**Full-size research humanoid for household work**

**Who needs it and why**
- A university robotics laboratory studies whole-body control on real chores. The first is ironing: an iron on the right hand, a gripper and a small tray on the left.

**Goals**
- 28 driven axes, besides the gripper.
- Payload: 2 kg at each hand.
- Holds the iron flat on a board 0.8 m high, 0.55 m ahead of its waist.
- Free play at the tool under 1 mm.
- Every joint reaches 40°/s.
- Stands on one foot and steps on the spot.
- Measures force in six directions at hands and feet; sees in colour and depth.

**Limits**
- Up to 1.8 m tall and 70 kg, with iron and tray.
- One robot a year.
- Parts and machining: 200,000 euros.
- One technician can change any joint's motor and gear in half a day.

**Must fit**
- Laboratory supply: 36 V, 80 A. Iron: 230 V, 800 W.
- Tools: ISO 9409-1-31.5-4-M5.
- Hoist: two webbing slings, 20 x 3 mm. Either one alone must hold twice the robot's weight.

**Safety**
- An attendant is always present, and the slings stay on.
- A stop can be pressed from 3 m away. It cuts the iron's heat at once and ends all driven motion within 0.5 s.

**Environment**
- Dry, heated laboratory with a flat floor; some lint and steam.

**Who makes it**
- A small builder of research machines with its own turning, milling and assembly. Outside firms do sheet work, welding, casting, moulding, printing, grinding, coating and circuit boards.

# The design

### What the board and the single foot ask

I size for 70 kg plus two payloads: 74 kg, or 726 N. Three cases lead.

- **One foot.** With 10 kg a leg and hips 146 mm off centre, hip roll holds (54 x 0.146 + 10 x 0.292) x 9.81 = 106 N m.
- **Leaning over the board.** Trunk, arms and payloads ask about 120 N m at the waist, an estimate still to be tested.
- **Outstretched arm.** From shoulder to tool is 730 mm, and to the middle of the gripper's pads 776 mm, so the payload alone gives up to 2 x 9.81 x 0.776 = 15.2 N m.

### Where the 28 axes go

Six axes in each limb place a hand or foot freely. Two turn the waist and two the neck.

With the iron flat, the wrist is 185 mm above the cloth, at 985 mm. The shoulder is at 1,345 mm and the arm measures 540 mm to the wrist. Upright, it reaches √(540² - 360²) = 402 mm ahead, which is too short. A 30° lean moves the shoulder 152 mm forward and down to 1,304 mm. The arm then spans √(398² + 319²) = 510 mm, so the waist needs pitch as well as yaw.

| Choice | Alternative | Why it loses |
|---|---|---|
| Strain-wave gears | Planetary gears, about 10 arcmin of play | 730 mm x 0.0029 = 2.1 mm at the tool from one joint |
| Roll and pitch axes that cross at hip and ankle | Drives stacked one above the other | Drive diameters add about 82 mm at the hip and 75 mm at the ankle: 1.79 m tall, with no slack |
| Bare gear sets and frameless motors | Complete actuators | At an assumed 5,000 euros each, 28 take 140,000 of the 200,000 |
| Pairs of flat leg plates | Cast shells | Patterns would be paid for by one robot |
| Slings hold the unpowered robot | A brake in each joint | 28 more units and longer motors, while hoist and attendant are already there |

### One drive in four gear sizes

Every drive but the belted hip yaw has the same order: output flange, crossed-roller bearing, gear, motor, encoder. Joint torque is motor torque x ratio x 0.75. The servo drives' current limit caps most of the peaks.

| Axes | Static need, N m | Rated / peak | Motor and ratio |
|---|---|---|---|
| Waist pitch, hip roll | 120 (estimate), 106 | 130 / 180 | 1.1 N m, 160:1 |
| Hip pitch, knee | 60 at the hip (half the waist's estimate), 59 at the knee | 60 / 120 | 0.5 N m, 160:1 |
| Shoulder pitch and roll | 15.2 plus the arm | 36 / 60 | 0.3 N m, 160:1 |
| Ankle pitch | balance | 36 / 120 | 0.3 N m, 160:1 |
| Waist yaw, ankle roll | turning the trunk; balance | 22 / 60 | 0.3 N m, 100:1 |
| Elbow, shoulder yaw | 14 (estimate) | 19 / 50 | 0.22 N m, 120:1 |
| Hip yaw | turning the leg | 15 / 60 | 0.1 N m, 2:1 belt, 100:1 |
| Wrists, neck | 7.4 at the wrist | 10 / 35 | 0.14 N m, 100:1 |

The knee's figure is one leg bent by 34°: 69 kg x 9.81 x 0.3 m x sin 17° = 59 N m. The shoulder has 20.8 N m left for the arm's own weight; 6 kg centred 0.35 m out would take 20.6.

The slowest axes, at the waist, are set for 45°/s. At 160:1 that is 1,200 rpm; 185 W at 1.1 N m is 1,600 rpm.

### A leg hanging on one bearing

Most roll and pitch joints sit in a fork, with the drive's bearing on one side and an idle bearing on the other. Hip yaw and waist yaw have no second side and carry a whole leg or the trunk, so they get a wider bearing of 45 x 70 x 10 mm. Its nut at 100 N m would give 100 / (0.2 x 0.045) = 11 kN and keep the inner ring seated up to 11 kN x 49 mm / 4 = 135 N m. That covers the 106 N m of one-foot standing and the 120 N m estimated for the leaning trunk, but not the peaks: 180 N m from hip roll or waist pitch, and √(180² + 120²) = 216 N m from hip roll and hip pitch together. So the nut is tightened to 180 N m. That gives 180 / (0.2 x 0.045) = 20 kN and holds up to 20 kN x 49 mm / 4 = 245 N m.

The trunk stands on a tube of 60 mm outside and 52 mm inside. Across its 16 mm lead window, the waist's peak gives 180,000 x 31.8 / 221,000 = 26 MPa.

### Hanging from one sling

Twice 70 kg is 1,373 N. The sling passes a 26 x 9 mm slot in a 12 mm gusset on the shoulder, 40 mm out from the chest. An M5 bolt 15.5 mm out holds the gusset down with 1,373 x 40 / 15.5 = 3.5 kN; one of class 8.8 bears 8.2 kN. At the bolt hole the gusset sees 33,600 / 433 = 78 MPa; 6061-T6 yields at about 240.

### Making one robot

With one robot a year, nothing may need a mould or pattern. Round parts come from bar or tube and flat ones from plate.

| Pieces | Material | Process | What it asks of the shape |
|---|---|---|---|
| Output flanges, waist trunnion | 7075-T6 | turned, drilled in a jig | steps open to one end or the other |
| Gear and motor housings, caps, sleeves, hubs, tubes | 6061-T6 | turned, drilled in a jig | the same |
| Crosses, forks, waist cheeks, feet, footed housings | 6061-T6 | milled | room for a 12 mm cutter; 8 and 9 mm inside corners on ears and crosses |
| Leg, pelvis and chest plates | 6061-T6 | laser-cut | flat, round-cornered windows; seats and threads finished afterwards |
| Rotor shafts | 42CrMo4 | turned, journals ground | plain steps |
| Ring nuts, limb trunnions | stainless 303 | turned | crown slots milled afterwards |
| Head, tray, iron holder, bands, brackets | PA12 | powder-printed | free shapes, wide locating slots |
| Soles, tray mat | rubber | laser-cut | flat |
| Drive boards | FR4 | etched, assembled | flat |

Gears, motors, bearings, encoders, servo drives, force sensors, cameras, computers, gripper and iron are bought.

### Current, leads and the stop

The motors and the gripper are rated at 2,435 W together. At an assumed 85% efficiency they draw 2,865 W, and the 12 V side takes 252 W, its converter's loss aside: 3,117 W against the supply's 2,880 W. So they may not all run at rated power at once. The computers hold the motors' total draw to 60 A, which makes 60 x 36 + 252 = 2,412 W and leaves room for the converter's loss and for errors in the drives' current readings; moves that load many joints will be slower. Six buses have 15 A fuses; the heaviest draws 450 / 0.85 / 36 = 14.7 A. A blade fuse carries only about 80% of its rating for long, so each bus also needs a limit of 12 A, which isn't set yet.

Leads run outside the arms and between the leg plates. They are tied on both sides of each joint, with a loop for its range.

A button on the back, the attendant's button on a 5 m lead or a watchdog opens a safety relay. It cuts the iron's mains at once and tells every drive to brake, which takes 0.15 s. At 0.3 s it removes motor power. No computer takes part once the relay opens.

### Building it, and opening it again

1. Ream most dowelled pairs together; build each drive on the bench.
2. Press the limbs' trunnions into the bare crosses and knee sleeves, and the idle bearings on the trunnions, so that none of this force crosses a drive's rollers.
3. Build each leg from the ankle up, closing its plates round the drives.
4. Hang the legs on the pelvis; add waist, chest, arms, tools and head.
5. Tie the cables, test the stop and set the zeros by marks on flange and cap.

In sleeves and crosses a drive comes out whole after its screws and two threaded pull-dowels. Idle bearings are bonded in their plates and need heat.

### Verdict against the brief

| Target | Verdict |
|---|---|
| 28 axes | met |
| 1.8 m, 70 kg | met: 1,636 mm upright, 61 kg |
| 2 kg a hand | wrist met: with at most 1.2 kg of gripper, tray and sensor, 3.2 x 9.81 x 0.236 = 7.4 N m against 10; elbow, shoulder and waist to be worked out from the model's masses, then tested with the real arm's weight, and the gripper's hold with smooth objects |
| Iron at 0.55 m | reach met with a 30° lean and the elbow raised; on upright legs 120 / 726 = 165 mm puts the weight past the toes, 160 mm ahead, so the hips must move back: how far is to be worked out, then balance to be tested |
| Play under 1 mm | to be tested |
| 40°/s | met by rating, 45°/s at the slowest |
| One foot, stepping | 12° of roll shifts the body 630 x sin 12° = 131 mm, and the foot is 128.5 mm out; balance to be tested |
| Force and vision | met: four six-axis sensors, a colour and depth camera and a second camera |
| Supply | met with the motors held to 60 A: 2,412 W and the converter's loss, against 2,880 W; every motor at rated power at once would miss it by 8%; normal work under the cap to be tested |
| Tool flange | pilot, screws and dowel hole met: the wrist sensor is ordered with the 5 mm hole, and with its fixing screws 18° off it, since in line their counterbores would cut 0.25 mm into it; the robot's own tools are located by their countersunk screws |
| Slings | gusset and its bolt met by calculation for an upright trunk; the pull across the gusset when it leans has to be worked out, and the slot's edges rounded for the webbing; chest and waist joints to be tested |
| Stop | heat met: the relay's instant contacts cut the mains; 5 m lead met: its drop to the floor leaves about 3.5 m; 0.3 s to be tested |
| Half-day exchange | to be tested; hip roll and pitch, knee and ankle need the leg opened |
| 200,000 euros | not costed, to be priced before ordering; bare gear sets, bar-turned housings and flat plates serve it |
| Lint and steam | open: output bearings are sealed, but drive boards need a coating and the computers' fans a lint filter, neither in the model yet |

Weak spots that remain:

- Without power the joints sink. The attendant must lift the limp arm and the cooling iron off the cloth. Heat-proof gloves and an iron rest are needed beside the cloth for this, and aren't in the model yet; whether one person can manage the lift has to be tried with the arm's real weight.
- The waist's rating is only 8% above its estimated load, the knee's is only just above its own, and hip pitch has nothing to spare. Before release these loads must be worked out from the model's masses; a joint that falls short needs a stronger drive.
- The yaw bearing's nut is untried at 180 N m: its slots, its clamping force and the bearing's friction have to be tested at that.
- Rated ankle pitch holds the weight only 36 / 726 = 50 mm off its axis. Held stiff, the robot would tip backward on a slope of about 5°. The slings must be kept short enough to catch it.
- Far forward in wrist pitch, the tray passes close beside the forearm's drive board, so motion planning must allow for its plugs and leads.

### A hot iron on a limp arm

The lift is first tried with the iron cold. If the arm is too heavy for one person, nobody is burnt in finding out. It then needs brakes or a hoist line of its own before it irons hot.

design.py (build123d, millimetres) builds the pieces and their assembly, and ends with product, the parts list, where each made piece names the folder of its shop programs. Its other words: bodies: what moves as one, the first standing still; joins: how the copies of a body hold; joints: a tree, each at 0 in the pose drawn; couples: gears, screws, belts and cables; cables: drawn only; order: each copy with the way it comes from, and how far; show: about six seconds of the product at work; yearly: how many are made in a year; spec: the ratings, loads, sizes and flows of such a product; drives: what moves each axis; tools: tool points with their payload; balances: it walks, flies, swims or balances; tolerances: datums, sizes and fits that matter, by piece. Part 1 of 6:

FILE: design.py
"""A 28-axis research humanoid, ironing: an iron on the right wrist, a gripper and a tray on the left."""

from functools import cache
from math import cos, pi, radians, sin, sqrt, tan
from types import SimpleNamespace as Sizes

from build123d import *


# ---------------------------------------------------------------- skeleton, standing upright, facing -y
ANKLE_Z, SHIN, THIGH = 123, 300, 330
KNEE_Z = ANKLE_Z + SHIN
HIP_Z = KNEE_Z + THIGH
HIP_X, LEG_X = 146, 128.5
WAIST_Z, SHOULDER_Z, NECK_Z = 1040, 1345, 1507
SHOULDER_X, UPPER_ARM, FOREARM, TOOL = 340, 330, 210, 190
ELBOW_Z = SHOULDER_Z - UPPER_ARM
WRIST_Z = ELBOW_Z - FOREARM
SIDES = {"right": -1, "left": 1}
POSE = {
    "waist yaw": 43, "waist pitch": 36, "neck yaw": -41, "neck pitch": 27,
    "right shoulder pitch": -23, "right shoulder roll": 70, "right shoulder yaw": 29,
    "right elbow": -84, "right wrist yaw": -76, "right wrist pitch": 44,
    "left shoulder pitch": -29, "left shoulder roll": -1, "left elbow": -1, "left wrist yaw": 85,
}

# ---------------------------------------------------------------- threads and fits
PITCH = {1.6: 0.35, 2: 0.4, 2.5: 0.45, 3: 0.5, 4: 0.7, 5: 0.8}
CLEAR = {1.6: 1.8, 2: 2.4, 2.5: 2.9, 3: 3.4, 4: 4.5, 5: 5.5}
CAP_HEAD = {1.6: 3, 2: 3.8, 2.5: 4.5, 3: 5.5, 4: 7, 5: 8.5}  # ISO 4762
BUTTON_HEAD = {3: 5.7, 4: 7.6, 5: 9.5}  # ISO 7380
SUNK_HEAD = {3: 6.72, 4: 8.96, 5: 11.2}  # ISO 10642
KEY = {1.6: 1.5, 2: 1.5, 2.5: 2, 3: 2.5, 4: 3, 5: 4}
SLIP, PRESS, BEARING_FIT, BOND, RETAIN, LEAD_IN = 0.04, 0.03, 0.01, 0.1, 0.02, 0.5
NIP = 0.2  # the gap that is left between two flanges whose screws must clamp a ring
TAPPING_PILOT, DOWEL_LEAD_IN, DOWEL_OVERSIZE, DOWEL_POSITION = 2.2, 0.3, 0.02, 0.02
DOWEL_SLIDE = 0.02  # a hole reamed E7 slides over a dowel that is pressed in the other piece

# ---------------------------------------------------------------- drives; depths count from the output face
# Long-cup strain-wave sets of size 14, 17, 20 and 25, crossed-roller bearings RB2008, RB2508, RB3010, RB4010 and RB4510, potted frameless motors
SMALL = Sizes(
    name="Small", reducer="Small", motor="Small", od=54, seat=52, sleeve=58, head=37, head_t=7, pilot=12, neck=24, seal=30, lip=4, bearing=(20, 36, 8), nut=(26, 30), hub_out=3,
    ring=50, ring_t=6, cup=35, cup_l=23.5, boss=23, cup_bore=6, stator=38, stator_l=14, rotor=22, watts=50, shaft="Rotor shaft", tail=(38, 11), taper=0, window=48, read_at=-45,
    output=Sizes(m=4, n=4, circle=29, start=45, dowel=4, dowel_at=0), stack=Sizes(m=3, n=4, circle=44, start=0, length=45, dowel=(3, 16), dowel_at=22.5),
    flex=Sizes(m=3, n=4, circle=13, start=0, length=10), radial=Sizes(m=3, angles=(45, 135, 225, 315), z=5, grip=5, dowel=(4, 8), dowel_at=67.5), cap_screws=None,
    foot=Sizes(m=4, reach=40, width=38, depth=30, spread=(24, 16)), fork=Sizes(name="Small", reach=43, width=36, front=30, back=30, ear=44, idle=60, boss=0, heads="Button"))
# Elbow and shoulder yaw carry the payload at the end of the forearm. Their fork is lopsided, to pass the chest
MEDIUM = Sizes(
    name="Medium", reducer="Medium", motor="Medium", od=65, seat=62, sleeve=68, head=43, head_t=7, pilot=12, neck=28, seal=35, lip=4, bearing=(25, 41, 8), nut=(31, 35), hub_out=3,
    ring=60, ring_t=6.5, cup=43, cup_l=26.5, boss=27, cup_bore=8, stator=38, stator_l=22, rotor=22, watts=60, shaft="Medium rotor shaft", tail=(38, 8), taper=0, window=53, read_at=-45,
    output=Sizes(m=4, n=4, circle=34, start=45, dowel=4, dowel_at=90), stack=Sizes(m=4, n=4, circle=54, start=0, length=50, dowel=(3, 16), dowel_at=22.5),
    flex=Sizes(m=4, n=6, circle=16, start=0, length=12), radial=SMALL.radial, cap_screws=None,
    foot=Sizes(m=4, reach=44, width=48, depth=32, spread=(24, 16)), fork=Sizes(name="Elbow", reach=50, width=44, front=24, back=39, ear=54, idle=70, boss=5, heads="Button"))
LARGE = Sizes(
    name="Large", reducer="Large", motor="Large", od=75, seat=72, sleeve=80, head=53, head_t=8, pilot=20, neck=35, seal=45, lip=5, bearing=(30, 55, 10), nut=(38, 42), hub_out=3,
    ring=70, ring_t=7.5, cup=51, cup_l=29, boss=34, cup_bore=12, stator=45, stator_l=14, rotor=27, watts=80, shaft="Rotor shaft", tail=(39, 8), taper=9, window=29, read_at=0,
    output=Sizes(m=5, n=6, circle=42, start=0, dowel=5, dowel_at=90), stack=Sizes(m=4, n=6, circle=62, start=30, length=55, dowel=(4, 16), dowel_at=45),
    flex=Sizes(m=4, n=6, circle=21, start=30, length=12), radial=Sizes(m=4, angles=(60, 120, 240, 300, 0, 180), z=5.5, grip=6, dowel=(5, 10), dowel_at=75), cap_screws=None,
    foot=Sizes(m=5, reach=62, width=56, depth=40, spread=(38, 22)))
# Knee and hip pitch: the large gear with a stronger motor
STRONG = Sizes(**vars(LARGE) | dict(motor="Strong", stator=55, rotor=35, watts=125, tail=(49, 8)))
# Hip yaw and waist yaw take the whole tilting moment of the next axis on one bearing, so theirs is wider and its nut longer.
# Its cap has screws of its own, and the rigid ring's go in from behind
YAW = Sizes(**vars(LARGE) | dict(name="Yaw", od=86, neck=50, seal=60, bearing=(45, 70, 10), nut=(53, 56), hub_out=6, window=38,
                                 stack=Sizes(**vars(LARGE.stack) | dict(length=30)), cap_screws=Sizes(m=3, n=8, circle=77, start=22.5, length=20)))
# Hip roll holds the robot on one leg, and waist pitch the leaning trunk with both payloads
HEAVY = Sizes(
    name="Heavy", reducer="Heavy", motor="Heavy", od=90, seat=87, sleeve=95, head=61, head_t=10, pilot=20, neck=45, seal=55, lip=5, bearing=(40, 65, 10), nut=(48, 52), hub_out=3,
    ring=85, ring_t=10, cup=63, cup_l=34, boss=44, cup_bore=16, stator=70, stator_l=18, rotor=46, watts=185, shaft="Heavy rotor shaft", tail=(64, 8), taper=9, window=33, read_at=None,
    output=Sizes(m=5, n=6, circle=52, start=0, dowel=5, dowel_at=90), stack=Sizes(m=4, n=12, circle=75, start=15, length=60, dowel=(4, 20), dowel_at=30),
    flex=Sizes(m=5, n=6, circle=29, start=30, length=12), radial=Sizes(**vars(LARGE.radial) | dict(dowel_at=90)), cap_screws=None,
    foot=Sizes(m=5, reach=62, width=56, depth=44, spread=(38, 26)))
SPIGOT, SEAT_L, HOUSING_LIP, YAW_FLANGE_T, CUP_BOSS, CUP_WALL, SHIM_T = 2, 10, 4.5, 8, 3, 0.6, 0.2
# The diamond dowel of a rigid ring: the length of its round shank, the width of its two lands over its diameter, and the slope of its four flats
DIAMOND = Sizes(shank=4, land=0.3, slope=30)
# A groove in the motor housing's face keeps it off the flexspline's open rim; over: how much larger across it is than the cup
RIM_RELIEF = Sizes(width=4, depth=1, over=2)
# The hub stands out of its bearing, with a fine thread to DIN 13-4. The nut has a land for the inner ring, and a crown with four slots
NUT_PITCH, NUT_LAND, NUT_CROWN, NUT_SLOT, ZERO_MARK = 0.75, 0.5, 2, 4, (1.5, 0.8)
# Grooves round the gear housings of wrists and neck: width, depth, and how far each lies behind the housing's front. A disc cutter of this diameter runs them round a drum, from so far below its middle
GROOVE, GROOVES, GROOVE_CUTTER, GROOVE_END = (1.5, 0.8), (3, 8, 13, 18), 25, 15
# Rings on the end of the small and medium motor covers: diameter, height
COVER_RINGS = ((16, 1.2), (8, 0.8))
# Behind the gear housing
ROTOR_BEARING, IDLE_BEARING, CAN_BEARING = (8, 16, 5), (15, 24, 5), (45, 55, 6)  # 688, 6802, 6709
BEARING_BOSS, ROTOR_LIP, STATOR_Z, CAN_WALL, COVER_T, COVER_WALL, COVER_END, BOARD_T = 20, 1, 7, 3.5, 2, 2, 2, 1.6
SHAFT_D, SHAFT_COLLAR, SHAFT_NOSE, CAM_HUB, CAM_PIN, PIN_D, DISC_D = 8.004, 10, 16, 14, -12.5, 2, 6  # the shaft is ground to 8 k5
# Lead, the hole for its grommet, and how far that lies off the middle. The phases are 3 x 0.75 mm2 in FEP
MOTOR_LEADS = {"motor": (4.5, 6, -2.5), "feedback": (2.8, 4, 3.5)}
# The outlets lie off the axis in a straight tail's end, or so far up a tapered tail. A lead bends no tighter than three diameters
END_OUTLET, CONE_OUTLET, LEAD_BEND = -12, 3.3, 3 * MOTOR_LEADS["motor"][0]
# A window passes the plugs of both leads; its bush is split, and goes in after them
READ_HEAD, WINDOW_D, BUSH_BORE, BUSH_L, GROMMET_L, CABLE_HOLE = (12, 5), 16, 13, 3, 3, 10
for size in (SMALL, MEDIUM, LARGE, STRONG, YAW, HEAVY):
    size.cap_z = size.head_t + 1
    size.bearing_z = size.cap_z + size.lip
    size.housing_z = size.bearing_z + size.bearing[2] - SPIGOT
    size.cup_z = size.bearing_z + size.bearing[2] + size.hub_out
    size.nut_t = size.hub_out - 0.5
    size.crown_bore = max(size.boss, size.bearing[0]) + 1
    size.ring_z = size.cup_z + size.cup_l - size.ring_t
    size.gear = size.cup_z + size.cup_l + SPIGOT
    size.read_r = size.od / 2 - 5
    size.can = size.stator + 2 * CAN_WALL
    size.stator_end = STATOR_Z + size.stator_l
    size.cover_z = size.stator_end + 3
    size.motor_l = size.cover_z + COVER_T + size.tail[1]
    size.cover_screws = Sizes(m=1.6 if size.can == CAN_BEARING[0] else 2, n=3, circle=size.stator + 3.2, start=30)  # a can bearing passes over their heads

# ---------------------------------------------------------------- forks and idle bearings
PLATE, RUN = 8, 2
# A cross holds one drive and is bolted to the flange of another, whose axis lies `shift` ahead of the motor's flange
CROSS = Sizes(name="Cross", holds=LARGE, on=LARGE, pad=49, width=54, shift=7, end=42)
HIP_CROSS = Sizes(name="Hip cross", holds=STRONG, on=HEAVY, pad=49, width=62, shift=0, end=45)
WAIST_CROSS = Sizes(name="Waist cross", holds=HEAVY, on=YAW, pad=56, width=54, shift=0, end=46)
# On the flat beside the window: toward the bolted pad, and toward the motor's end
CROSS_TIES = {"right shoulder": (-41, 12), "left shoulder": (41, 12), "hip cross": (-40, -6), "ankle cross": (-40, 5)}
# A flat block roofs each shoulder's cross, and keeps the sling off the drive: its foot, its roof, and the heights of the roof's faces; then its screws in the cross's frame
BLOCK, BLOCK_SCREWS = Sizes(foot=(13, 56), roof=(38, 90), under=41, top=46), ((42.5, -28), (42.5, 14))
PAD_LEFT, CROSS_WALL, CROSS_WINDOW, FORK_HALF = 4.5, 5, 7.5, LARGE.gear - CROSS.shift
EAR_D, BASE_T, EAR_SCREWS, EAR_DOWELS = 76, 12, (-11, 0, 11), (-22, 22)
EAR_BOSS_D, SMALL_PLATE, SMALL_EAR_SCREWS, SMALL_EAR_DOWELS = 56, 9, (-5, 5), (-13, 13)
TRUNNION_D, TRUNNION_COLLAR, MAGNET, CHIP, CHIP_GAP = 12, 17.5, (6, 3), (5.3, 6.2, 1.9), 1.1  # AS5045 in SSOP-16
IDLE_CAP = Sizes(d=53, t=4, hub=38, high=10, m=3, n=3, circle=47, start=90)
TRUNNION_OUT = PLATE + IDLE_CAP.high - CHIP[2] - CHIP_GAP
ANGLE_BOARD, ANGLE_HOLES = (22, 28, BOARD_T), ((-7.5, 11), (7.5, -11))
TRUNNION_FLANGE = Sizes(d=56, t=6, m=4, n=4, circle=46, start=45)
WASHER_T = 5

# ---------------------------------------------------------------- legs; outlines are (back, up, corner radius) from the upper axis
THIGH_W, SHIN_W, BAR_D, BAR_SPIGOT, KNEE_SLEEVE_D = 129, 2 * FORK_HALF, 12, (7, 3), 70
THIGH_FRONT, SHIN_FRONT = -60, -42
THIGH_OUTLINE = ((THIGH_FRONT, -45, 120), (-36, 30, 45), (18, 62, 45), (66, 30, 60), (110, -90, 250), (97, -220, 500), (68, -385, 55), (-28, -392, 50), (THIGH_FRONT, -310, 90))
THIGH_WINDOWS = (((38, 28, 6), (56, 12, 8), (90, -92, 8), (24, -52, 8), (44, -14, 30)), ((-42, -68, 8), (6, -60, 20), (84, -112, 10), (80, -146, 10), (-42, -206, 8)), ((-36, -222, 6), (80, -164, 8), (60, -284, 10), (-28, -280, 10)))
THIGH_BARS = ((-52, -60), (-50, -285), (93, -152), (78, -255))
SHIN_OUTLINE = ((-52, 52, 50), (56, 52, 50), (72, -100, 200), (29, -328.5, 33), (-27, -328.5, 31), (SHIN_FRONT, -240, 200), (SHIN_FRONT, -56, 30), (-52, -30, 30))
SHIN_WINDOWS = (((-24, -64, 8), (44, -56, 8), (48, -112, 8), (-24, -140, 8)), ((-24, -156, 6), (48, -128, 8), (23, -256, 10), (-22, -256, 10)))
SHIN_BARS = ((-34, -52), (-34, -200), (60, -105), (45, -205))
KNEE_GAP = (THIGH_W - SHIN_W) / 2 - PLATE
KNEE_FLANGE = Sizes(d=99, t=6, m=4, n=6, circle=89, start=0, dowel=4, dowel_at=90)  # ties the inner shin plate to the knee
HIP_HUB = (60, HIP_X - LEG_X + THIGH_W / 2 - LARGE.gear)
LEG_BOARD_H, LEG_BOARD_SCREWS, LEG_BOARD_HOLE, THIGH_BOARD_Z, SHIN_BOARD_Z = 118, (-48, 0, 48), 4.3, -130, -124
FOOT_TOE, FOOT_HEEL, FOOT_W, FOOT_T, SOLE_T, TOE_T, INSTEP = -160, 80, 130, 21, 3, 6, -56
FOOT_POCKETS = ((61, 66, 22, 17), (-66, 108, 34, 14), (-106, 98, 34, 8))  # under the sole: middle, width, length, depth
ANKLE_SENSOR = Sizes(d=85, t=35, m=5, n=6, circle=68, start=30)
# The sensor is bought with its dowel holes. One dowel locates the fork's base, the other lies in a slot that points at the first, and the spigot stands free in its hole
SENSOR_SLOT, SENSOR_SPIGOT_HOLE = Sizes(width=LARGE.output.dowel + SLIP, length=6, depth=6), LARGE.pilot + 0.5
FOOT_SEAT = ANKLE_Z - LARGE.foot.reach - BASE_T - ANKLE_SENSOR.t - SOLE_T

# ---------------------------------------------------------------- pelvis and waist
PELVIS_W, PELVIS_DEPTH, PELVIS_END_R, PELVIS_Y, PELVIS_TOP = 490, 290, 100, 35, 857
HIP_YAW_Z = HIP_Z + LARGE.foot.reach + BASE_T
MOUNT = Sizes(d=104, skirt=10, waist=(94, 30), top=73, room=20, m=4, n=4, circle=95, start=45, dowel=4, dowel_at=0)  # a dome, screwed on from below
MOUNT_RISE = HIP_YAW_Z + YAW.gear - PELVIS_TOP
MOUNT_LID = Sizes(t=5, bore=50, m=4, n=6, circle=YAW.stack.circle, start=0, dowel=4, dowel_at=15)  # the leg hangs on these screws
BELT_PITCH, PULLEY_TEETH, BELT_SPAN, BELT_W, BELT_T, BELT_Z = 3, (48, 24), 77, 6, 1.5, 19.5  # HTD 3M
PULLEY_D = tuple(round(teeth * BELT_PITCH / pi - 0.8, 1) for teeth in PULLEY_TEETH)
PULLEY_PIN, FLAT_MOTOR, FLAT_MOTOR_SCREWS = BELT_Z + 7, (45, 22, 4), 22
BRACKET_H, BRACKET_T, BRACKET_FEET, FOOT_WASHER = MOUNT_RISE + BELT_Z + 12.5, 5, ((-41, 86), (62, 58), (62, 76)), (4.3, 12, 1)
# The bracket's arch seen from the front, outside and inside, then its buttress: out from the hip, up, corner radius. Its plan: out, back, corner radius
BRACKET_ARCH = ((-34, 0, 0.5), (-27, BRACKET_H, 9), (36, BRACKET_H, 16), (52, 30, 40), (54, 0, 0.5))
BRACKET_ROOM = ((-29, -1, 0.5), (-22.5, BRACKET_H - BRACKET_T, 4), (33, BRACKET_H - BRACKET_T, 11), (47, 29, 35), (49, -1, 0.5))
BRACKET_RIB, BRACKET_RIBS = ((51, 0, 0.5), (90, 0, 0.5), (90, 5, 2), (59, 30, 30), (46, 50, 3), (44, 42, 1), (50, 29, 9)), ((36, 12), (84, 5))
BRACKET_PLAN = ((-47.5, 68, 6), (-27, 56, 14), (10, 51, 30), (34, 36, 4), (90, 36, 4), (86, 66, 30), (66, 101, 12), (-47.5, 101, 8))
LEG_CABLE_HOLE, PELVIS_WINDOWS = (85, 38), ((-50, 100, 84, 44), (50, 100, 84, 44), (-71, -52, 36, 44), (71, -52, 36, 44))  # under the boards
WAIST_FOOT = Sizes(d=92, t=6, hub=68, high=18, m=5, n=6, circle=80, start=0)
COLUMN_OD, COLUMN_ID, TUBE_SOCKET = 60, YAW.can, 12
WAIST_FLANGE = Sizes(d=78, t=6, m=4, n=6, circle=69, start=0, dowel=4, dowel_at=15)  # the trunk stands on it
CAN_RELIEF = (3, 0.6)  # width and depth of the groove at the root of the motor's can, which gives the countersink room
COLUMN_SCREWS = Sizes(m=4, angles=(45, 135, 225, 315), length=8)
WAIST_YAW_Z = WAIST_Z - WAIST_CROSS.pad
WAIST_TUBE_Z = PELVIS_TOP + WAIST_FOOT.high - TUBE_SOCKET
WAIST_TUBE_L = WAIST_YAW_Z - YAW.gear - SEAT_L - WAIST_TUBE_Z
CARRIER, CARRIER_HOLES, TRAY_H = (72, 46), ((-32, 0), (32, 0)), 5
SERVO_DRIVE, SERVO_ROWS, SERVO_PINS, SERVO_LIFT = (52, 21, 5), 17.78, 15, 4
VOLTS, BUS_AMPS = 36, 15
LEG_DRIVES = (-26, 26)
# A drive's sockets on its board: x, y, height
SOCKETS = {"power in": (-27, 16.5, 15), "bus in": (-14, 16.5, 10), "bus out": (14, 16.5, 10), "power out": (28.5, 16.5, 15),
           "motor": (-24, -16.5, 10), "feedback": (-3, -16.5, 10), "angle": (17, -16.5, 10)}
SOCKET_PEG, POLE_PITCH = (1.8, -5.62, -3.48), 5.7  # Molex Mega-Fit: the peg's hole, and its place from the socket's middle
PELVIS_CARRIERS = {"right hip yaw": (-75, 100), "waist yaw": (-25, 100), "waist pitch": (25, 100), "left hip yaw": (75, 100), "right hip roll": (-71, -52), "left hip roll": (71, -52)}

# ---------------------------------------------------------------- chest; heights count from the waist axis
CHEST_X, CHEST_IN, SKIN_T, CHEST_TOP, CHEST_LOW, CHEST_CORNER, CHEEK_X, SHELF_Z = 200, 33, 5, 355, -32, 48, 92, 64
CORNER_SPAN, CORNER_SCREWS = (8, 108), (24, 92)  # down the slanted edge
WAIST_HUB = (68, CHEEK_X - HEAVY.gear)
SIDE_HOLES, SIDE_HOLE_D, CORNER_HOLE, NECK_CABLE_HOLE, NECK_HOLE_D = (95, 168, 225), 30, (148, 36), (98, 330), 18
SIDE_SCREWS, TOP_SCREWS, SHELF_SCREWS, CHEEK_SCREWS = (70, 200, 330), (-110, 110), (-140, 140), (-26, 22, 34, 58)
CHEEK_DOWELS = (-13, 46)
PANEL_X, PANEL_LOW_X, PANEL_Z, PANEL_TOP, PANEL_T, PANEL_SCREWS = 178, 165, 73, 352, 3, ((-155, 80), (155, 80), (-155, 338), (155, 338))
FRAME_Z, FRAME_TOP, FRAME_T, WEB_DEPTH, WEB_SCREWS = 176, 352, 5, 63, (180.5, 347.5)
WEB_BAR, WEB_END = 4, 8
WEB_X = (-(PANEL_X - 2), 0, PANEL_X - 2)
PC, PC_X, PC_Z, SPACER = 170, 89, 262, (6, 5)
PC_HOLES = ((78.7, -74.8), (-78.7, -52), (78.7, 80.1), (-78.7, 80.1))  # Mini-ITX holes C, F, H and J, seen from the parts' side with the ports toward -y
FAN_D, FAN_AT, SINK_H, FAN_H = 86, (-24, 16), 10, 14
SLOT_AT, CARD_SLOT, RISER = (-20, 77), (85, 9, 9), (146, BOARD_T, 30)  # the riser card stands along the top edge of each board, between its screws
DISC, DISC_AT, DISC_HOLES = (100, 70, 9.5), (92, 118), ((-38.3, -30.9), (38.3, 30.9))  # 2.5 inch, SFF-8201
DISC_PLATE, DISC_PLATE_HOLES = (120, 70, 3), ((-55, 0), (55, 0))
CARD, CARD_HOLES, CARD_Z = (140, 100), ((-65, -45), (65, 45)), 272
TOP_CARRIERS = {"right shoulder pitch": -151, "neck pitch": -76, "neck yaw": 76, "left shoulder pitch": 151}
IMU, IMU_HOLES = (58, 58, 22), ((-24, -24), (24, 24))
# On the back: (width, height, depth), across, up
SUPPLY = {"Supply socket": ((50, 30, 28), -135, 100), "Contactor": ((44, 44, 56), -162, 168), "Contactor 2": ((44, 44, 56), -112, 168), "Stop button": ((44, 44, 40), -135, 290),
          "Braking clamp": ((56, 30, 14), -135, 232), "Fuse block": ((110, 50, 26), 0, 115), "Watchdog": ((26, 26, 22), 82, 112),
          "Converter": ((56, 70, 20), 135, 130), "Safety relay": ((46, 70, 30), 135, 215), "Network switch": ((50, 70, 20), 135, 300)}
LUG = 6
# Windows behind the panel, the computers and the units: across, up, width, height
FRONT_WINDOWS = [(x, z, 160, 112) for x in (-88, 88) for z in (150, 274)]
BACK_WINDOWS = ((0, PC_Z, 140, 140), (0, 128, 100, 76), (135, 130, 46, 64), (135, 215, 38, 64), (140, 296, 30, 56))
PANEL_WINDOWS = [(s * x, z, width, height) for s in (-1, 1) for x, z, width, height in ((PC_X, CARD_Z, 112, 96), (*DISC_AT, 64, 50))]
# A gusset stands on each shoulder's sleeve, screwed to a tab of the chest's side, and the laboratory's sling passes its slot: out from the chest's side, and up from the shoulder's axis
GUSSET, GUSSET_SCREWS, GUSSET_TAB = ((0, 50), (0, 70), (54, 70), (84, 47), (84, 41), (23, 41), (23, 50)), (55, 65), (20, 70)
SLING_SLOT, SLING_SLOT_AT = (26, 9), (40, 56)
GUSSET_T, GUSSET_BOLT = 12, 15.5  # a bolt so far out holds it down on the sleeve, so that the sling's pull does not bend the tab
LEAD_NOTCH = (14, 32)  # in the side plate, for the bend of the shoulder motor's leads

# ---------------------------------------------------------------- arms
TUBE_OD, SHOULDER_SLEEVE_D, SHOULDER_SLEEVE_NECK, ARM_COLLAR_L, FOREARM_CAP, SLEEVE_END = SMALL.sleeve, 100, 90, 57, 8, 9
FOREARM_OD, FOREARM_ID = 52, 48
SHOULDER_SCREWS, SHOULDER_DOWELS = (48, 64), ((-12, 38), (12, 38))
SHOULDER_SLEEVE_L, SHOULDER_WINDOW = SHOULDER_X - CROSS.pad - LARGE.gear - CHEST_X, 23
ARM_COLLAR_Z = SHOULDER_Z - LARGE.foot.reach - BASE_T
ARM_TUBE_L = ARM_COLLAR_Z - ARM_COLLAR_L - (ELBOW_Z + MEDIUM.fork.reach + MEDIUM.gear)
FOREARM_L = FOREARM - MEDIUM.foot.reach - SMALL.fork.reach - SMALL.gear
BAND_T, BAND_L, BAND_WING, BAND_SPINE, BAND_SLIT, BAND_PLAY, BAND_LUGS = 2, 18, 8.5, (9, 4.5), 2, 0.4, (5, 7)
# What a band grips, what its boards must clear, its height; for each board its angle from the slit and how far it lies along the arm; the angles of the flats for a cable clip
COLLAR_BAND = Sizes(d=TUBE_OD, over=TUBE_OD, z=1259, wings=((-180, 0),), pads=(-90, 90))
ARM_BAND = Sizes(d=MEDIUM.od, over=MEDIUM.sleeve, z=1100, wings=((-90, 30), (90, 30)), pads=(180,))
FOREARM_BAND = Sizes(d=FOREARM_OD, over=TUBE_OD, z=922, wings=((-135, -16), (135, -16)), pads=(-50, 50))
ARM_BAND_TURN = 50  # the outer board looks so far forward
CLIP, CLIP_EYE = (12, 12, 2.5), (15, 18, 4)  # a cable clip's foot, and the loop of its tie
CLIP_AXIS, BUNDLE_STEP, BUNDLE_TURN = CLIP[2] + CLIP_EYE[0] / 2 + 0.5, 1.9, 137.5
WRIST_SENSOR = Sizes(d=50, t=31, m=3, n=4, circle=42, start=18)  # its screws pass between the tool's dowel hole and the screws of the wrist's foot
TOOL_FLANGE = Sizes(m=5, n=4, circle=31.5, start=45, pilot=20, dowel=5, dowel_at=0)  # ISO 9409-1-31.5-4-M5; the robot's own tools are clocked by their countersunk screws and leave the dowel hole free
ADAPTER_T = 10
TOOL_Z = WRIST_Z - SMALL.foot.reach - ADAPTER_T - WRIST_SENSOR.t
LEFT_TOOL = Pos(SHOULDER_X, 0, TOOL_Z) * Rot(0, 0, -90)

# ---------------------------------------------------------------- tools; from the tool flange, z up the arm
GRIPPER, GRIPPER_HOLES, GRIPPER_GRIP, TOOL_PLATE = (96, 64, 70), ((-39, -9), (39, -9), (-39, 9), (39, 9)), 6, 8
FINGER_Y, FINGER_Z, FINGER_X, FINGER_W, FINGER_L, SECTOR_X = 20, -60, 22, 15, 100, 11
FINGER_PAD_W, THUMB_PAD_W, PAD_Y, PAD_L, PAD_RIBS, GRIP_RANGE = 19, 36, 14, 26, 5, (0, 25)
TRAY_D, TRAY_FLAT, TRAY_RISE, TRAY_T, TRAY_Y, TRAY_Z, MAT_D, MAT_T = 200, 142, 12, 4, -70, -14, 136, 1
TRAY_SCREWS, TRAY_BOSS = ((-18, 20), (18, 20), (0, -18)), 8
IRON_YAW, IRON_TILT, IRON_BACK, IRON_DROP, CORD_AT = -44, 6, -12, 104, (-61, 57)
# The handle is oval: its width and thickness, the arc of its middle, and the shares of that arc between which it wears a rubber grip
HANDLE, HANDLE_ARC, HANDLE_GRIP, GRIP_T = (17, 9), ((-42, 77), (-4, 80), (33, 73)), (0.16, 0.94), 1.5
FLANGE_T, STEM, STEM_Z, JAW_Y, JAW_PLATE, JAW_SADDLE, JAW_BOSS, JAW_SLIT, JAW_GRIP, STEM_GRIP = 6, 16, 88, 15, 6, 68, 9, 1, 5, 14
JAW_OUTLINE = ((-13, 61, 1), (-5, 61, 1), (3, 88, 2), (24, 89, 2), (9, 61, 1), (18, 61, 1), (40, 100, 1), (-3, 95, 2))
CORD_HORN = ((34, 101), (40, 101), (59, 121), (57, 123), (38, 107))
STEM_SCREWS, JAW_SCREWS, JAW_HOLES = ((8.5, 92), (15.5, 92.5)), ((-9, 61), (13.5, 61)), ((30, 93),)
# Body rows of the iron: height, heel, tip, half width
IRON_ROWS = ((4, -52, 73, 38), (8, -63, 75, 40), (15, -74, 69, 39), (26, -71, 60, 34), (38, -66, 50, 26))
# Rows of the handle's post, and of the shoulder behind the tank: middle, height, half length, half width
IRON_POST, IRON_SHOULDER = ((-47, 34, 17, 19), (-44, 60, 15, 15), (-41, 83, 9, 11)), ((-38, 32, 22, 25), (-28, 48, 10, 21), (-20, 64, 3, 15))
# The folding handle's button (along, up, length, height, width); the filler's plug (along, diameter, height)
IRON_BUTTON, IRON_FILLER = (-51, 45, 20, 11, 39), (45.5, 5, 2)
TANK_ROWS, TANK_SIDE = ((38, -16, 41, 23), (44, -16, 37, 21), (47, -15, 27, 17)), (13, 28.5, 18)

# ---------------------------------------------------------------- head; from the neck axis
NECK_FOOT = Sizes(d=76, t=6, m=4, n=4, circle=67, start=45)
NECK_L = NECK_Z - SMALL.fork.reach - SMALL.gear - WAIST_Z - CHEST_TOP
# A flat-sided support stands on the column's foot, round the drive: width, depth, corner radius, wall
NECK_SUPPORT, SUPPORT_SCREWS, SUPPORT_H = (78, 64, 7, 2), ((-33.5, 0), (33.5, 0)), NECK_L + SMALL.gear - SMALL.cap_z - NECK_FOOT.t - 1
HEAD_WALL, FLOOR_T, LID_POSTS = 2.5, 5, ((-36, -46), (36, -46))
FLOOR_DOWEL, FLOOR_SLOT = SMALL.foot.m + 0.2, 5  # the floor's hole for one dowel of the neck, and the length of its slot for the other
# Rows: height, half width, front, back, rear corner radius
HEAD_CHIN = ((40, 96, -101, 64, 36), (43, 101, -104, 69, 39), (50, 104, -106, 72, 42))
HEAD_CROWN = ((97, 104, -106, 72, 42), (104, 101, -106, 71, 41), (118, 80, -104, 67, 34), (129, 60, -99, 60, 22))
HEAD_BOW, HEAD_NOSE_R, HEAD_POSTS, POST_D = 5, 10, ((-86, -30), (86, -30), (-78, 30), (78, 30)), 9
SLOT, SLOT_Z, EYE_D, EYE_Z = (178, 24), 62, 36, 99
LID, LID_Y, LID_GAP, LID_T, VENT, VENT_Y = (102, 118), -28, 2.5, 2, (62, 6), 44
CHEEK_GAP, CHEEK_T, CHEEK_D = 44, 6, 68
DEPTH_CAMERA, DEPTH_Y, DEPTH_HOLES = (180, 35, 26), -80, ((-50, 0), (50, 0))
CAMERA, CAMERA_Y, LENS_D, CAMERA_HOLES = 30, -41, 34, ((-8, 0), (8, 0))

# ---------------------------------------------------------------- plugs, each on its unit, z out of the socket
DOWNWARD = Rot(90, 0, 0)
PORTS = {"power": Pos(-66, -52, 12), "disc data": Pos(66, -34), "disc feed": Pos(-46, -58), "slot": Pos(SLOT_AT[0] + 50, SLOT_AT[1] + 6, CARD_SLOT[2] + 14) * Rot(-90, 0, 0),
         "network": Pos(44, -78, 22) * DOWNWARD, "USB 1": Pos(22, -78, 22) * DOWNWARD, "USB 2": Pos(22, -78, 8) * DOWNWARD,
         "riser": Pos(0, 42, 13), "arm CAN": Pos(-52, 34), "wrist force": Pos(52, 30), "leg CAN": Pos(20, -38), "ankle force": Pos(-20, -38),
         "header": Pos(44, 64, 6), "gland": Pos(0, -22, 22) * DOWNWARD}
WIRE = {"red": "#d22a28 plastic", "black": "black rubber", "white": "white plastic", "grey": "#c4c0c2 plastic", "yellow": "#e0b828 plastic"}
PLUG, MAINS_PLUG = (36, 42), Pos(-470, -380, 18) * Rot(90, 0, 0)
# On the floor: the relay in the iron's cord, and the attendant's stop and reset buttons on a long lead
IRON_RELAY, IRON_RELAY_AT, REMOTE, REMOTE_AT = (50, 90, 34), Pos(-380, -440), (68, 106, 50), Pos(-230, -400)

UP = (Align.CENTER, Align.CENTER, Align.MIN)
X, Y, Z = Vector(1, 0, 0), Vector(0, 1, 0), Vector(0, 0, 1)


# ================================================================ features that many pieces share
def section(outer, bore=(), start=0, edge=LEAD_IN):
    """Half the section of a round piece, its outside corners broken. Steps are (diameter, length), cones (from, to, length)."""
    def run(steps):
        z, points = start, []
        for *d, length in steps:
            points += [(d[0] / 2, z), (d[-1] / 2, z + length)]
            z += length
        return points

    outside = run(outer)
    inside = run(bore or [(0, outside[-1][1] - start)])
    corners = [Vector(p) for p in dict.fromkeys((round(r, 4), round(z, 4)) for r, z in outside + inside[::-1])]
    steps, points = [(round(r, 4), round(z, 4)) for r, z in inside if r < 7.5], []  # inside a narrow bore no tool reaches a step's edge
    for a, b, c in zip(corners[-1:] + corners, corners, corners[1:] + corners[:1]):
        back, on = (a - b).normalized(), (c - b).normalized()
        cut = min(edge, (a - b).length / 3, (c - b).length / 3)
        sharp = b.X == 0 or cut < 0.15 or start < b.Y < round(outside[-1][1], 4) and (b.X, b.Y) in steps
        points += [b + back * cut, b + on * cut] if on.cross(back).Z > 0.9 and not sharp else [b]
    return Plane.XZ * Face(Wire.make_polygon(points))


def rounded(corners):
    """An outline through corners (x, y, radius)."""
    with BuildLine(mode=Mode.PRIVATE) as line:
        FilletPolyline(*[c[:2] for c in corners], radius=[c[2] for c in corners], close=True)
    face = Face(line.wire())
    return face if face.normal_at().Z > 0 else -face


def frame(origin, z, x):
    return Plane(origin, x_dir=x, z_dir=z).location


def circle(pattern):
    """The points of a bolt circle."""
    turns = [radians(pattern.start + 360 * i / pattern.n) for i in range(pattern.n)]
    return [(pattern.circle / 2 * cos(t), pattern.circle / 2 * sin(t)) for t in turns]


def on(points, z=0, down=False):
    """Places on the face at height z; down: that face looks toward -z."""
    return [Pos(x, y, z) * Rot(180 * down, 0, 0) for x, y in points]


def around(angles, diameter, z):
    """Places on a cylinder, looking outward."""
    return [Rot(0, 0, a) * Pos(diameter / 2, 0, z) * Rot(0, 90, 0) for a in angles]


def rectangle(width, height):
    return [(sx * width / 2, sy * height / 2) for sx in (-1, 1) for sy in (-1, 1)]


def holes(places, d, depth=None):
    with Locations(*places):
        Hole(d / 2, depth)


def tapped(places, m, depth):
    """Blind threads, with the tap drill's run-out under them."""
    holes(places, m, depth)
    holes(places, m - PITCH[m], depth + 2 * PITCH[m])


def tap_depth(m, engaged):
    """The tap's lead goes past the screw's tip."""
    return round(engaged + 1.6 * PITCH[m], 1)


def sunk(places, m, depth):
    with Locations(*places):
        CounterSinkHole(CLEAR[m] / 2, SUNK_HEAD[m] / 2, depth, 90)


def seat(d, thickness, at=(0, 0)):
    """A reamed hole through a plate, with a lead-in on both faces."""
    with Locations(*on([at], thickness), *on([at], 0, down=True)):
        CounterSinkHole(d / 2, d / 2 + LEAD_IN, thickness, 90)


def dowel_points(pattern):
    """Two dowels lie opposite each other on a bolt circle."""
    return circle(Sizes(n=2, circle=pattern.circle, start=pattern.dowel_at))


def dowel_holes(places, d, depth):
    """Reamed, with a lead-in."""
    with Locations(*places):
        CounterSinkHole(d / 2, d / 2 + DOWEL_LEAD_IN, depth, 90)


def dowel_seats(points, d, thickness):
    """The same through a plate, from both faces."""
    dowel_holes(on(points, thickness) + on(points, down=True), d, thickness)


def output_holes(size, thickness, at=(0, 0), turn=0):
    """A plate's pilot, bolt circle and dowel holes for a drive's output flange."""
    seat(size.pilot, thickness, at)
    place = Pos(*at) * Rot(0, 0, turn)
    holes([place * p for p in on(circle(size.output))], CLEAR[size.output.m])
    dowel_seats([tuple((place * p).position)[:2] for p in on(dowel_points(size.output))], size.output.dowel, thickness)


def idle_holes(thickness, at=(0, 0)):
    """A plate's seat for an idle bearing, and the threads for its cap."""
    seat(IDLE_BEARING[1], thickness, at)
    holes([Pos(*at) * p for p in on(circle(IDLE_CAP))], IDLE_CAP.m)


def radial_dowels(size, d, z, at=None):
    """at: their angle on a piece that lies the other way round from the drive."""
    at = at or size.radial.dowel_at
    return around((at, at + 180), d, z)


def radial_holes(size, od, z, angles=None, dowel_at=None):
    """A sleeve's holes over a motor housing's flange. Two fitted dowels take the torque and leave no play; the countersunk screws draw the sleeve on."""
    through = (od - size.seat) / 2 + 1
    sunk(around(angles or size.radial.angles, od, z), size.radial.m, through)
    dowel_holes(radial_dowels(size, od, z, dowel_at), size.radial.dowel[0], through)


def lead_window(od, z, depth=None):
    """In a cross it has a depth, and ends in the drill's point at the floor of the motor's room."""
    place, = around([90], od, z)
    holes([place], WINDOW_D, depth or od / 2 - 10)
    if depth:
        with Locations(place * Pos(0, 0, -depth) * Rot(180, 0, 0)):
            Cone(WINDOW_D / 2, 0, 0.3 * WINDOW_D, align=UP, mode=Mode.SUBTRACT)


def windows(rows, thickness):
    """Cut through a plate to lighten it: (x, y, width, height)."""
    extrude([rounded([(x + u, y + v, 8) for u, v in ((-w / 2, -h / 2), (w / 2, -h / 2), (w / 2, h / 2), (-w / 2, h / 2))]) for x, y, w, h in rows], thickness, mode=Mode.SUBTRACT)


def make_ring(bore, od, width):
    with BuildPart() as ring:
        revolve(section([(od, width)], [(bore, width)], edge=0), Axis.Z)
    return ring.part


# ================================================================ drives
def zero_mark(d, z):
    """The marks on flange and cap line up when the robot stands upright."""
    holes(around([180], d, z), *ZERO_MARK)


def make_output_flange(size):
    """Its hub carries the bearing's inner ring, the ring nut, and on a spigot the flexspline."""
    (bore, _, width), out = size.bearing, size.output
    hub = [(bore + BEARING_FIT, width), (bore, size.hub_out - SHIM_T), (size.cup_bore - BEARING_FIT, CUP_BOSS - 0.5)]
    with BuildPart() as flange:
        revolve(section([(size.pilot - SLIP, SPIGOT), (size.head, size.head_t), (size.neck, size.lip + 1), *hub], start=-SPIGOT), Axis.Z)
        if out.circle - out.m > size.neck:
            holes(on(circle(out), size.head_t / 2), out.m, size.head_t / 2 + 0.5)
        else:
            tapped(on(circle(out), down=True), out.m, tap_depth(out.m, 8))
        dowel_holes(on(dowel_points(out), down=True), out.dowel, out.dowel)
        tapped(on(circle(size.flex), size.cup_z - SHIM_T), size.flex.m, size.flex.length - 2)
        zero_mark(size.head, 1.8)
    return flange.part


def make_ring_nut(size):
    """Clamps the output bearing's inner ring. A four-peg socket tightens it by the crown, which stands round the flexspline's boss, and thread locker holds it.
    On hip yaw and waist yaw 180 N m give 20 kN, which keeps the ring seated under 245 N m of tilting moment."""
    land, od = size.nut
    with BuildPart() as nut:
        revolve(section([(land, NUT_LAND), (od, size.nut_t + NUT_CROWN - NUT_LAND)], [(size.bearing[0], size.nut_t), (size.crown_bore, NUT_CROWN)], edge=0), Axis.Z)
        with Locations((0, 0, size.nut_t)), PolarLocations(od / 2, 4):
            Box(od - size.bearing[0], NUT_SLOT, NUT_CROWN, align=UP, mode=Mode.SUBTRACT)
    return nut.part


def make_bearing_cap(size, knee=False):
    """Presses on the output bearing's split outer ring, and stays clear of the gear housing. The knee's has a flange for the inner shin plate."""
    length, screws, f = size.housing_z - NIP - size.cap_z, size.cap_screws or size.stack, KNEE_FLANGE
    plate_z = KNEE_GAP + PLATE - size.cap_z
    outer = [(size.od, plate_z), (f.d, f.t), (size.od, length - plate_z - f.t)] if knee else [(size.od, length)]
    with BuildPart() as cap:
        revolve(section(outer, [(size.seal, size.lip), (size.bearing[1] - BEARING_FIT, length - size.lip)]), Axis.Z)
        sunk(on(circle(screws), down=True), screws.m, length)
        if knee:
            holes(on(circle(f)), f.m)
            dowel_holes(on(dowel_points(f), plate_z, down=True), f.dowel, f.t)
        elif size.read_at is not None:
            holes([Rot(0, 0, size.read_at) * Pos(size.read_r, 0)], 2.5)
        zero_mark(f.d if knee else size.od, length / 2)
    return cap.part


def housing_bore(size):
    """Bearing pilot, lip round the ring nut, room for the flexspline, and the seat of the rigid ring and the motor housing."""
    lip, lip_l = (size.bearing[1] - 5, HOUSING_LIP) if size.bearing[1] < size.ring else (size.seal + 1, size.hub_out + NUT_CROWN)
    room = size.ring_z - size.housing_z - SPIGOT - lip_l
    return [(size.bearing[1], SPIGOT), (lip, lip_l), (size.cup + 3, room), (size.ring, size.ring_t + SPIGOT - NIP)]


def housing_length(size):
    """Short of the motor's flange, whose spigot then clamps the rigid ring."""
    return size.gear - NIP - size.housing_z


def ring_dowel(size):
    """One diamond dowel passes the rigid ring into both housings: where it lies, and how far it stands out of each face."""
    stack = size.stack
    return dowel_points(stack)[:1], (stack.dowel[1] - size.ring_t) / 2


def stack_holes(size):
    floor, (spot, out) = size.ring_z - size.housing_z, ring_dowel(size)
    if size.cap_screws:
        tapped(on(circle(size.cap_screws), down=True), size.cap_screws.m, tap_depth(size.cap_screws.m, 7))
        tapped(on(circle(size.stack), floor), size.stack.m, tap_depth(size.stack.m, 10.5))
    else:
        holes(on(circle(size.stack)), CLEAR[size.stack.m])
    dowel_holes(on(spot, floor), size.stack.dowel[0], out)


def make_gear_housing(size, grooved=True):
    length = housing_length(size)
    outer = [(size.od, YAW_FLANGE_T), (size.od, LARGE.od, 3), (LARGE.od, length - YAW_FLANGE_T - 3)] if size.cap_screws else [(size.od, length)]
    with BuildPart() as housing:
        revolve(section(outer, housing_bore(size)), Axis.Z)
        for z in GROOVES * (grooved and size is SMALL):
            revolve(section([(size.od + 2, GROOVE[0])], [(size.od - 2 * GROOVE[1], GROOVE[0])], z, 0), Axis.Z, mode=Mode.SUBTRACT)
        stack_holes(size)
    return housing.part


def foot_screws(size):
    """On the foot's face, in the drive's own frame."""
    return [Pos(x, -size.foot.reach, size.foot.depth + z) * Rot(90, 0, 0) for x, z in rectangle(*size.foot.spread)]


def foot_dowels(size):
    """Each lies between two screws."""
    return [Pos(s * size.foot.spread[0] / 2, -size.foot.reach, size.foot.depth) * Rot(90, 0, 0) for s in (-1, 1)]


def groove_radius(size):
    """The disc cutter's middle runs on this radius round a drum."""
    return (size.od + GROOVE_CUTTER) / 2 - GROOVE[1]


def flank(size):
    """The flat side of a footed housing, from the foot's corner to where it meets the drum."""
    corner, r = Vector(size.foot.width / 2, -size.foot.reach), size.od / 2
    return corner, corner * (r / corner.length) ** 2 + Vector(-corner.Y, corner.X) * r * sqrt(corner.length**2 - r**2) / corner.length**2

def make_footed_housing(size, grooved=True):
    length, foot, r, (corner, tangent) = housing_length(size), size.foot, size.od / 2, flank(size)
    with BuildPart() as housing:
        with BuildSketch():
            with BuildLine():
                Polyline((-tangent.X, tangent.Y), (-corner.X, corner.Y), corner, tangent)
                ThreePointArc(tangent, (0, r), (-tangent.X, tangent.Y))
            make_face()
        extrude(amount=length)
        revolve(section([(size.od - 2, length)], edge=0) - section([(size.od, length)], housing_bore(size)), Axis.Z, mode=Mode.SUBTRACT)
        for z in GROOVES * (grooved and size is SMALL):
            with BuildSketch(Plane.XY.offset(z)):
                SlotArc(Edge.make_circle(groove_radius(size), Plane.XY.rotated((0, 0, -GROOVE_END)), 0, 180 + 2 * GROOVE_END), GROOVE_CUTTER)
            extrude(amount=GROOVE[0], mode=Mode.SUBTRACT)
        stack_holes(size)
        tapped([Pos(0, 0, -size.housing_z) * p for p in foot_screws(size)], foot.m, 10)
        dowel_holes([Pos(0, 0, -size.housing_z) * p for p in foot_dowels(size)], foot.m, foot.m)
    return housing.part


def make_motor_housing(size, belted=False, relieved=True):
    """A lip between the two rotor bearings holds the rotor both ways; belted: no can, for a pulley in place of the motor.
    Those of hip yaw and waist yaw carry a leg or the trunk, and are bolted by a face; the others lie in a sleeve."""
    (_, od, width), stack, (spot, out), f = ROTOR_BEARING, size.stack, ring_dowel(size), WAIST_FLANGE
    nose, can_l, flanged = width + ROTOR_LIP, size.cover_z - NIP, size is YAW and not belted
    rim = [(f.d if flanged else size.seat - SLIP, SEAT_L)]
    flange = [(BEARING_BOSS, nose - SPIGOT), (size.ring - SLIP, SPIGOT), *rim]
    bearings = [(od - BEARING_FIT, width), (od - 2.5, ROTOR_LIP), (od - BEARING_FIT, width)]
    with BuildPart() as housing:
        if belted:
            revolve(section([*flange, (MOUNT_LID.bore - 2, MOUNT_LID.bore - 6, 2)], [*bearings, (BEARING_BOSS, SEAT_L + 2 - width)], -nose), Axis.Z)
        else:
            can = size.can + BEARING_FIT * (size.can == CAN_BEARING[0]) - SLIP * flanged
            revolve(section([*flange, (can, can_l - SEAT_L)], [*bearings[:2], (od - BEARING_FIT, STATOR_Z), (size.stator, can_l - STATOR_Z)], -nose, 0.3), Axis.Z)
            tapped(on(circle(size.cover_screws), can_l), size.cover_screws.m, 4.5)
        if relieved:
            with BuildSketch(Plane.XY.offset(-SPIGOT)):
                Circle((size.cup + RIM_RELIEF.over) / 2)
                Circle((size.cup + RIM_RELIEF.over) / 2 - RIM_RELIEF.width, mode=Mode.SUBTRACT)
            extrude(amount=RIM_RELIEF.depth, mode=Mode.SUBTRACT)
        if flanged:
            with BuildSketch(Plane.XY.offset(SEAT_L)):
                Circle(f.d / 2)
                Circle(can / 2 - CAN_RELIEF[1], mode=Mode.SUBTRACT)
            extrude(amount=CAN_RELIEF[0], mode=Mode.SUBTRACT)
            sunk(on(circle(stack), SEAT_L), stack.m, SEAT_L + SPIGOT)
        elif size.cap_screws:
            holes(on(circle(stack)), CLEAR[stack.m])
        elif stack.circle > size.can + 2 * stack.m:
            holes(on(circle(stack)), stack.m)
        else:
            tapped(on(circle(stack), -SPIGOT, down=True), stack.m, tap_depth(stack.m, stack.length - (size.gear - SPIGOT - size.cap_z)))
        dowel_holes(on(spot, -SPIGOT, down=True), stack.dowel[0], out + 0.5)
        if belted:
            holes(on(circle(MOUNT_LID)), MOUNT_LID.m)
            dowel_holes(on(dowel_points(MOUNT_LID), SEAT_L), MOUNT_LID.dowel, MOUNT_LID.dowel)
        elif flanged:
            tapped(on(circle(f), SEAT_L), f.m, tap_depth(f.m, 6))
            dowel_holes(on(dowel_points(f), SEAT_L), f.dowel, f.dowel)
        else:
            d, length = size.radial.dowel
            tapped(around(size.radial.angles, size.seat, size.radial.z), size.radial.m, tap_depth(size.radial.m, size.radial.grip))
            dowel_holes(radial_dowels(size, size.seat, size.radial.z), d, length - (size.sleeve - size.seat) / 2)
    return housing.part


def lead_outlet(size, lead):
    """Looking out: from the end of a straight tail, along the axis; from a tapered one, square to its cone."""
    across, (d, length) = MOTOR_LEADS[lead][2], size.tail
    if not size.taper:
        return frame((across, END_OUTLET, size.motor_l), Z, X)
    r = (d - size.taper * CONE_OUTLET / length) / 2
    return frame((across, sqrt(r**2 - across**2), size.motor_l - length + CONE_OUTLET), (0, length, size.taper / 2), X)


def make_motor_cover(size):
    """Its spigot clamps the encoder board on the stator. The leads leave it toward the rear, so that a can bearing or the drive's seat passes over them and they keep their bend."""
    start, (d, length) = size.stator_end + BOARD_T, size.tail
    outer = [(size.stator - SLIP, size.cover_z - start), (size.can - 0.2, COVER_T), (d, d - size.taper, length)]
    bore, room, rings = min(d - 2 * COVER_WALL, size.stator - 5), length - COVER_END, COVER_RINGS * (not size.taper)
    inside = [(bore, size.cover_z + COVER_T - start), (bore, bore - size.taper * room / length, room), (0, COVER_END + sum(high for _, high in rings))]
    with BuildPart() as cover:
        revolve(section([*outer, *rings], inside, start, 0.3), Axis.Z)
        holes(on(circle(size.cover_screws)), CLEAR[size.cover_screws.m])
        for lead, (_, hole, _) in MOTOR_LEADS.items():
            holes([lead_outlet(size, lead)], hole, 6)
    return cover.part


def make_rotor_shaft(size, belted=False):
    """The magnet ring stops on the collar, and the code disc on the step behind it."""
    journal = SHAFT_NOSE + ROTOR_BEARING[2]
    rear = [(SHAFT_COLLAR, BELT_Z - BELT_W / 2 - 1.5 - ROTOR_BEARING[2]), (SHAFT_D, 14)] if belted else [(SHAFT_COLLAR, 3), (SHAFT_D, size.stator_l - 1), (DISC_D, 3)]
    with BuildPart() as shaft:
        revolve(section([(SHAFT_D, journal), *rear], start=-SHAFT_NOSE, edge=0.3), Axis.Z)
        holes(around([0], 0, CAM_PIN) + around([0], 0, PULLEY_PIN) * belted, PIN_D)
    return shaft.part


def make_bearing_ring(sizes, outer, split=None):
    bore, od, width = sizes
    split = split or (bore + od) / 2
    return make_ring(split + 0.4, od, width) if outer else make_ring(bore, split, width)


def make_flexspline(size):
    inside = size.cup - 2 * CUP_WALL
    with BuildPart() as cup:
        revolve(section([(size.boss, CUP_BOSS - CUP_WALL), (size.cup, size.cup_l - CUP_BOSS + CUP_WALL)], [(size.cup_bore, CUP_BOSS), (inside, size.cup_l - CUP_BOSS)], edge=0), Axis.Z)
        holes(on(circle(size.flex)), CLEAR[size.flex.m])
    return cup.part


def make_friction_shim(size):
    """Between flexspline and flange, where plain friction would hold only half the peak torque."""
    with BuildPart() as shim:
        revolve(section([(min(size.bearing[0] - 0.4, size.boss), SHIM_T)], [(size.cup_bore + 0.2, SHIM_T)], edge=0), Axis.Z)
        holes(on(circle(size.flex)), CLEAR[size.flex.m])
    return shim.part


def make_circular_spline(size):
    with BuildPart() as ring:
        revolve(section([(size.ring - SLIP / 2, size.ring_t)], [(size.cup + 0.3, size.ring_t)], edge=0), Axis.Z)
        holes(on(circle(size.stack)), CLEAR[size.stack.m])
        holes(on(ring_dowel(size)[0]), size.stack.dowel[0])
    return ring.part


def make_wave_generator(size):
    """Dished round the boss of the rotor bearings; its hub bears on the front one's inner ring."""
    major, nose = size.cup / 2 - CUP_WALL - 0.1, ROTOR_BEARING[2] + ROTOR_LIP
    with BuildPart() as cam:
        with BuildSketch(Plane.XY.offset(-nose - 3)):
            Ellipse(major, major - 0.6)
        extrude(amount=nose + 0.5)
        holes([Pos()], BEARING_BOSS + 2, nose + 0.6)
        revolve(section([(CAM_HUB, SHAFT_NOSE - nose - 0.6), (SHAFT_COLLAR, 0.6)], start=-SHAFT_NOSE, edge=0), Axis.Z)
        holes([Pos()], SHAFT_D + RETAIN)
        holes(around([0], 0, CAM_PIN), PIN_D)
    return cam.part


def make_stator(size):
    return make_ring(size.rotor + 1, size.stator - BOND / 2, size.stator_l)


def make_rotor(size):
    return make_ring(SHAFT_D + BOND / 2, size.rotor, size.stator_l - 2)


def make_seal(size):
    return make_ring(size.neck, size.seal, size.lip - 1)


def make_encoder_ring(size):
    return make_ring(size.head + BOND / 2, size.head + 1.2, 3.5)


def make_motor_reader(size):
    """A ring board round the code disc. The can's bore centres it, and a notch passes the motor's leads."""
    with BuildPart() as reader:
        revolve(section([(size.stator - SLIP, BOARD_T)], [(20.4, BOARD_T)], edge=0), Axis.Z)
        with Locations((0, size.stator / 2)):
            Box(10, 14, BOARD_T, align=UP, mode=Mode.SUBTRACT)
    return reader.part


def make_lead_grommet(lead):
    d, hole, _ = MOTOR_LEADS[lead]
    return make_ring(d + 0.1, hole + 0.1, GROMMET_L)


def make_read_head(size):
    width, high = READ_HEAD
    with BuildPart() as head:
        with Locations((size.head / 2 + 1, 0)):
            Box((size.od - size.head) / 2 - 1.5, width, high, align=(Align.MIN, Align.CENTER, Align.MIN))
        holes([Pos(size.read_r, 0)], CLEAR[2.5])
    return head.part


def make_cable_bush(d, bore, length):
    with BuildPart() as bush:
        revolve(section([(d + 0.2, length), (d + 4, 1.5)], [(bore, length + 1.5)], -length, 0), Axis.Z)
    return bush.part


# ================================================================ crosses, forks and idle bearings
def pad_screws(cross):
    """The heads of the six screws in a cross's back pad."""
    return [Pos(cross.pad - PAD_LEFT, y, z - cross.shift) * Rot(0, -90, 0) for z, y in circle(cross.on.output)]


def cross_neck(cross):
    """Across the round end that houses the motor."""
    return cross.holds.can + 2 + 2 * CROSS_WALL
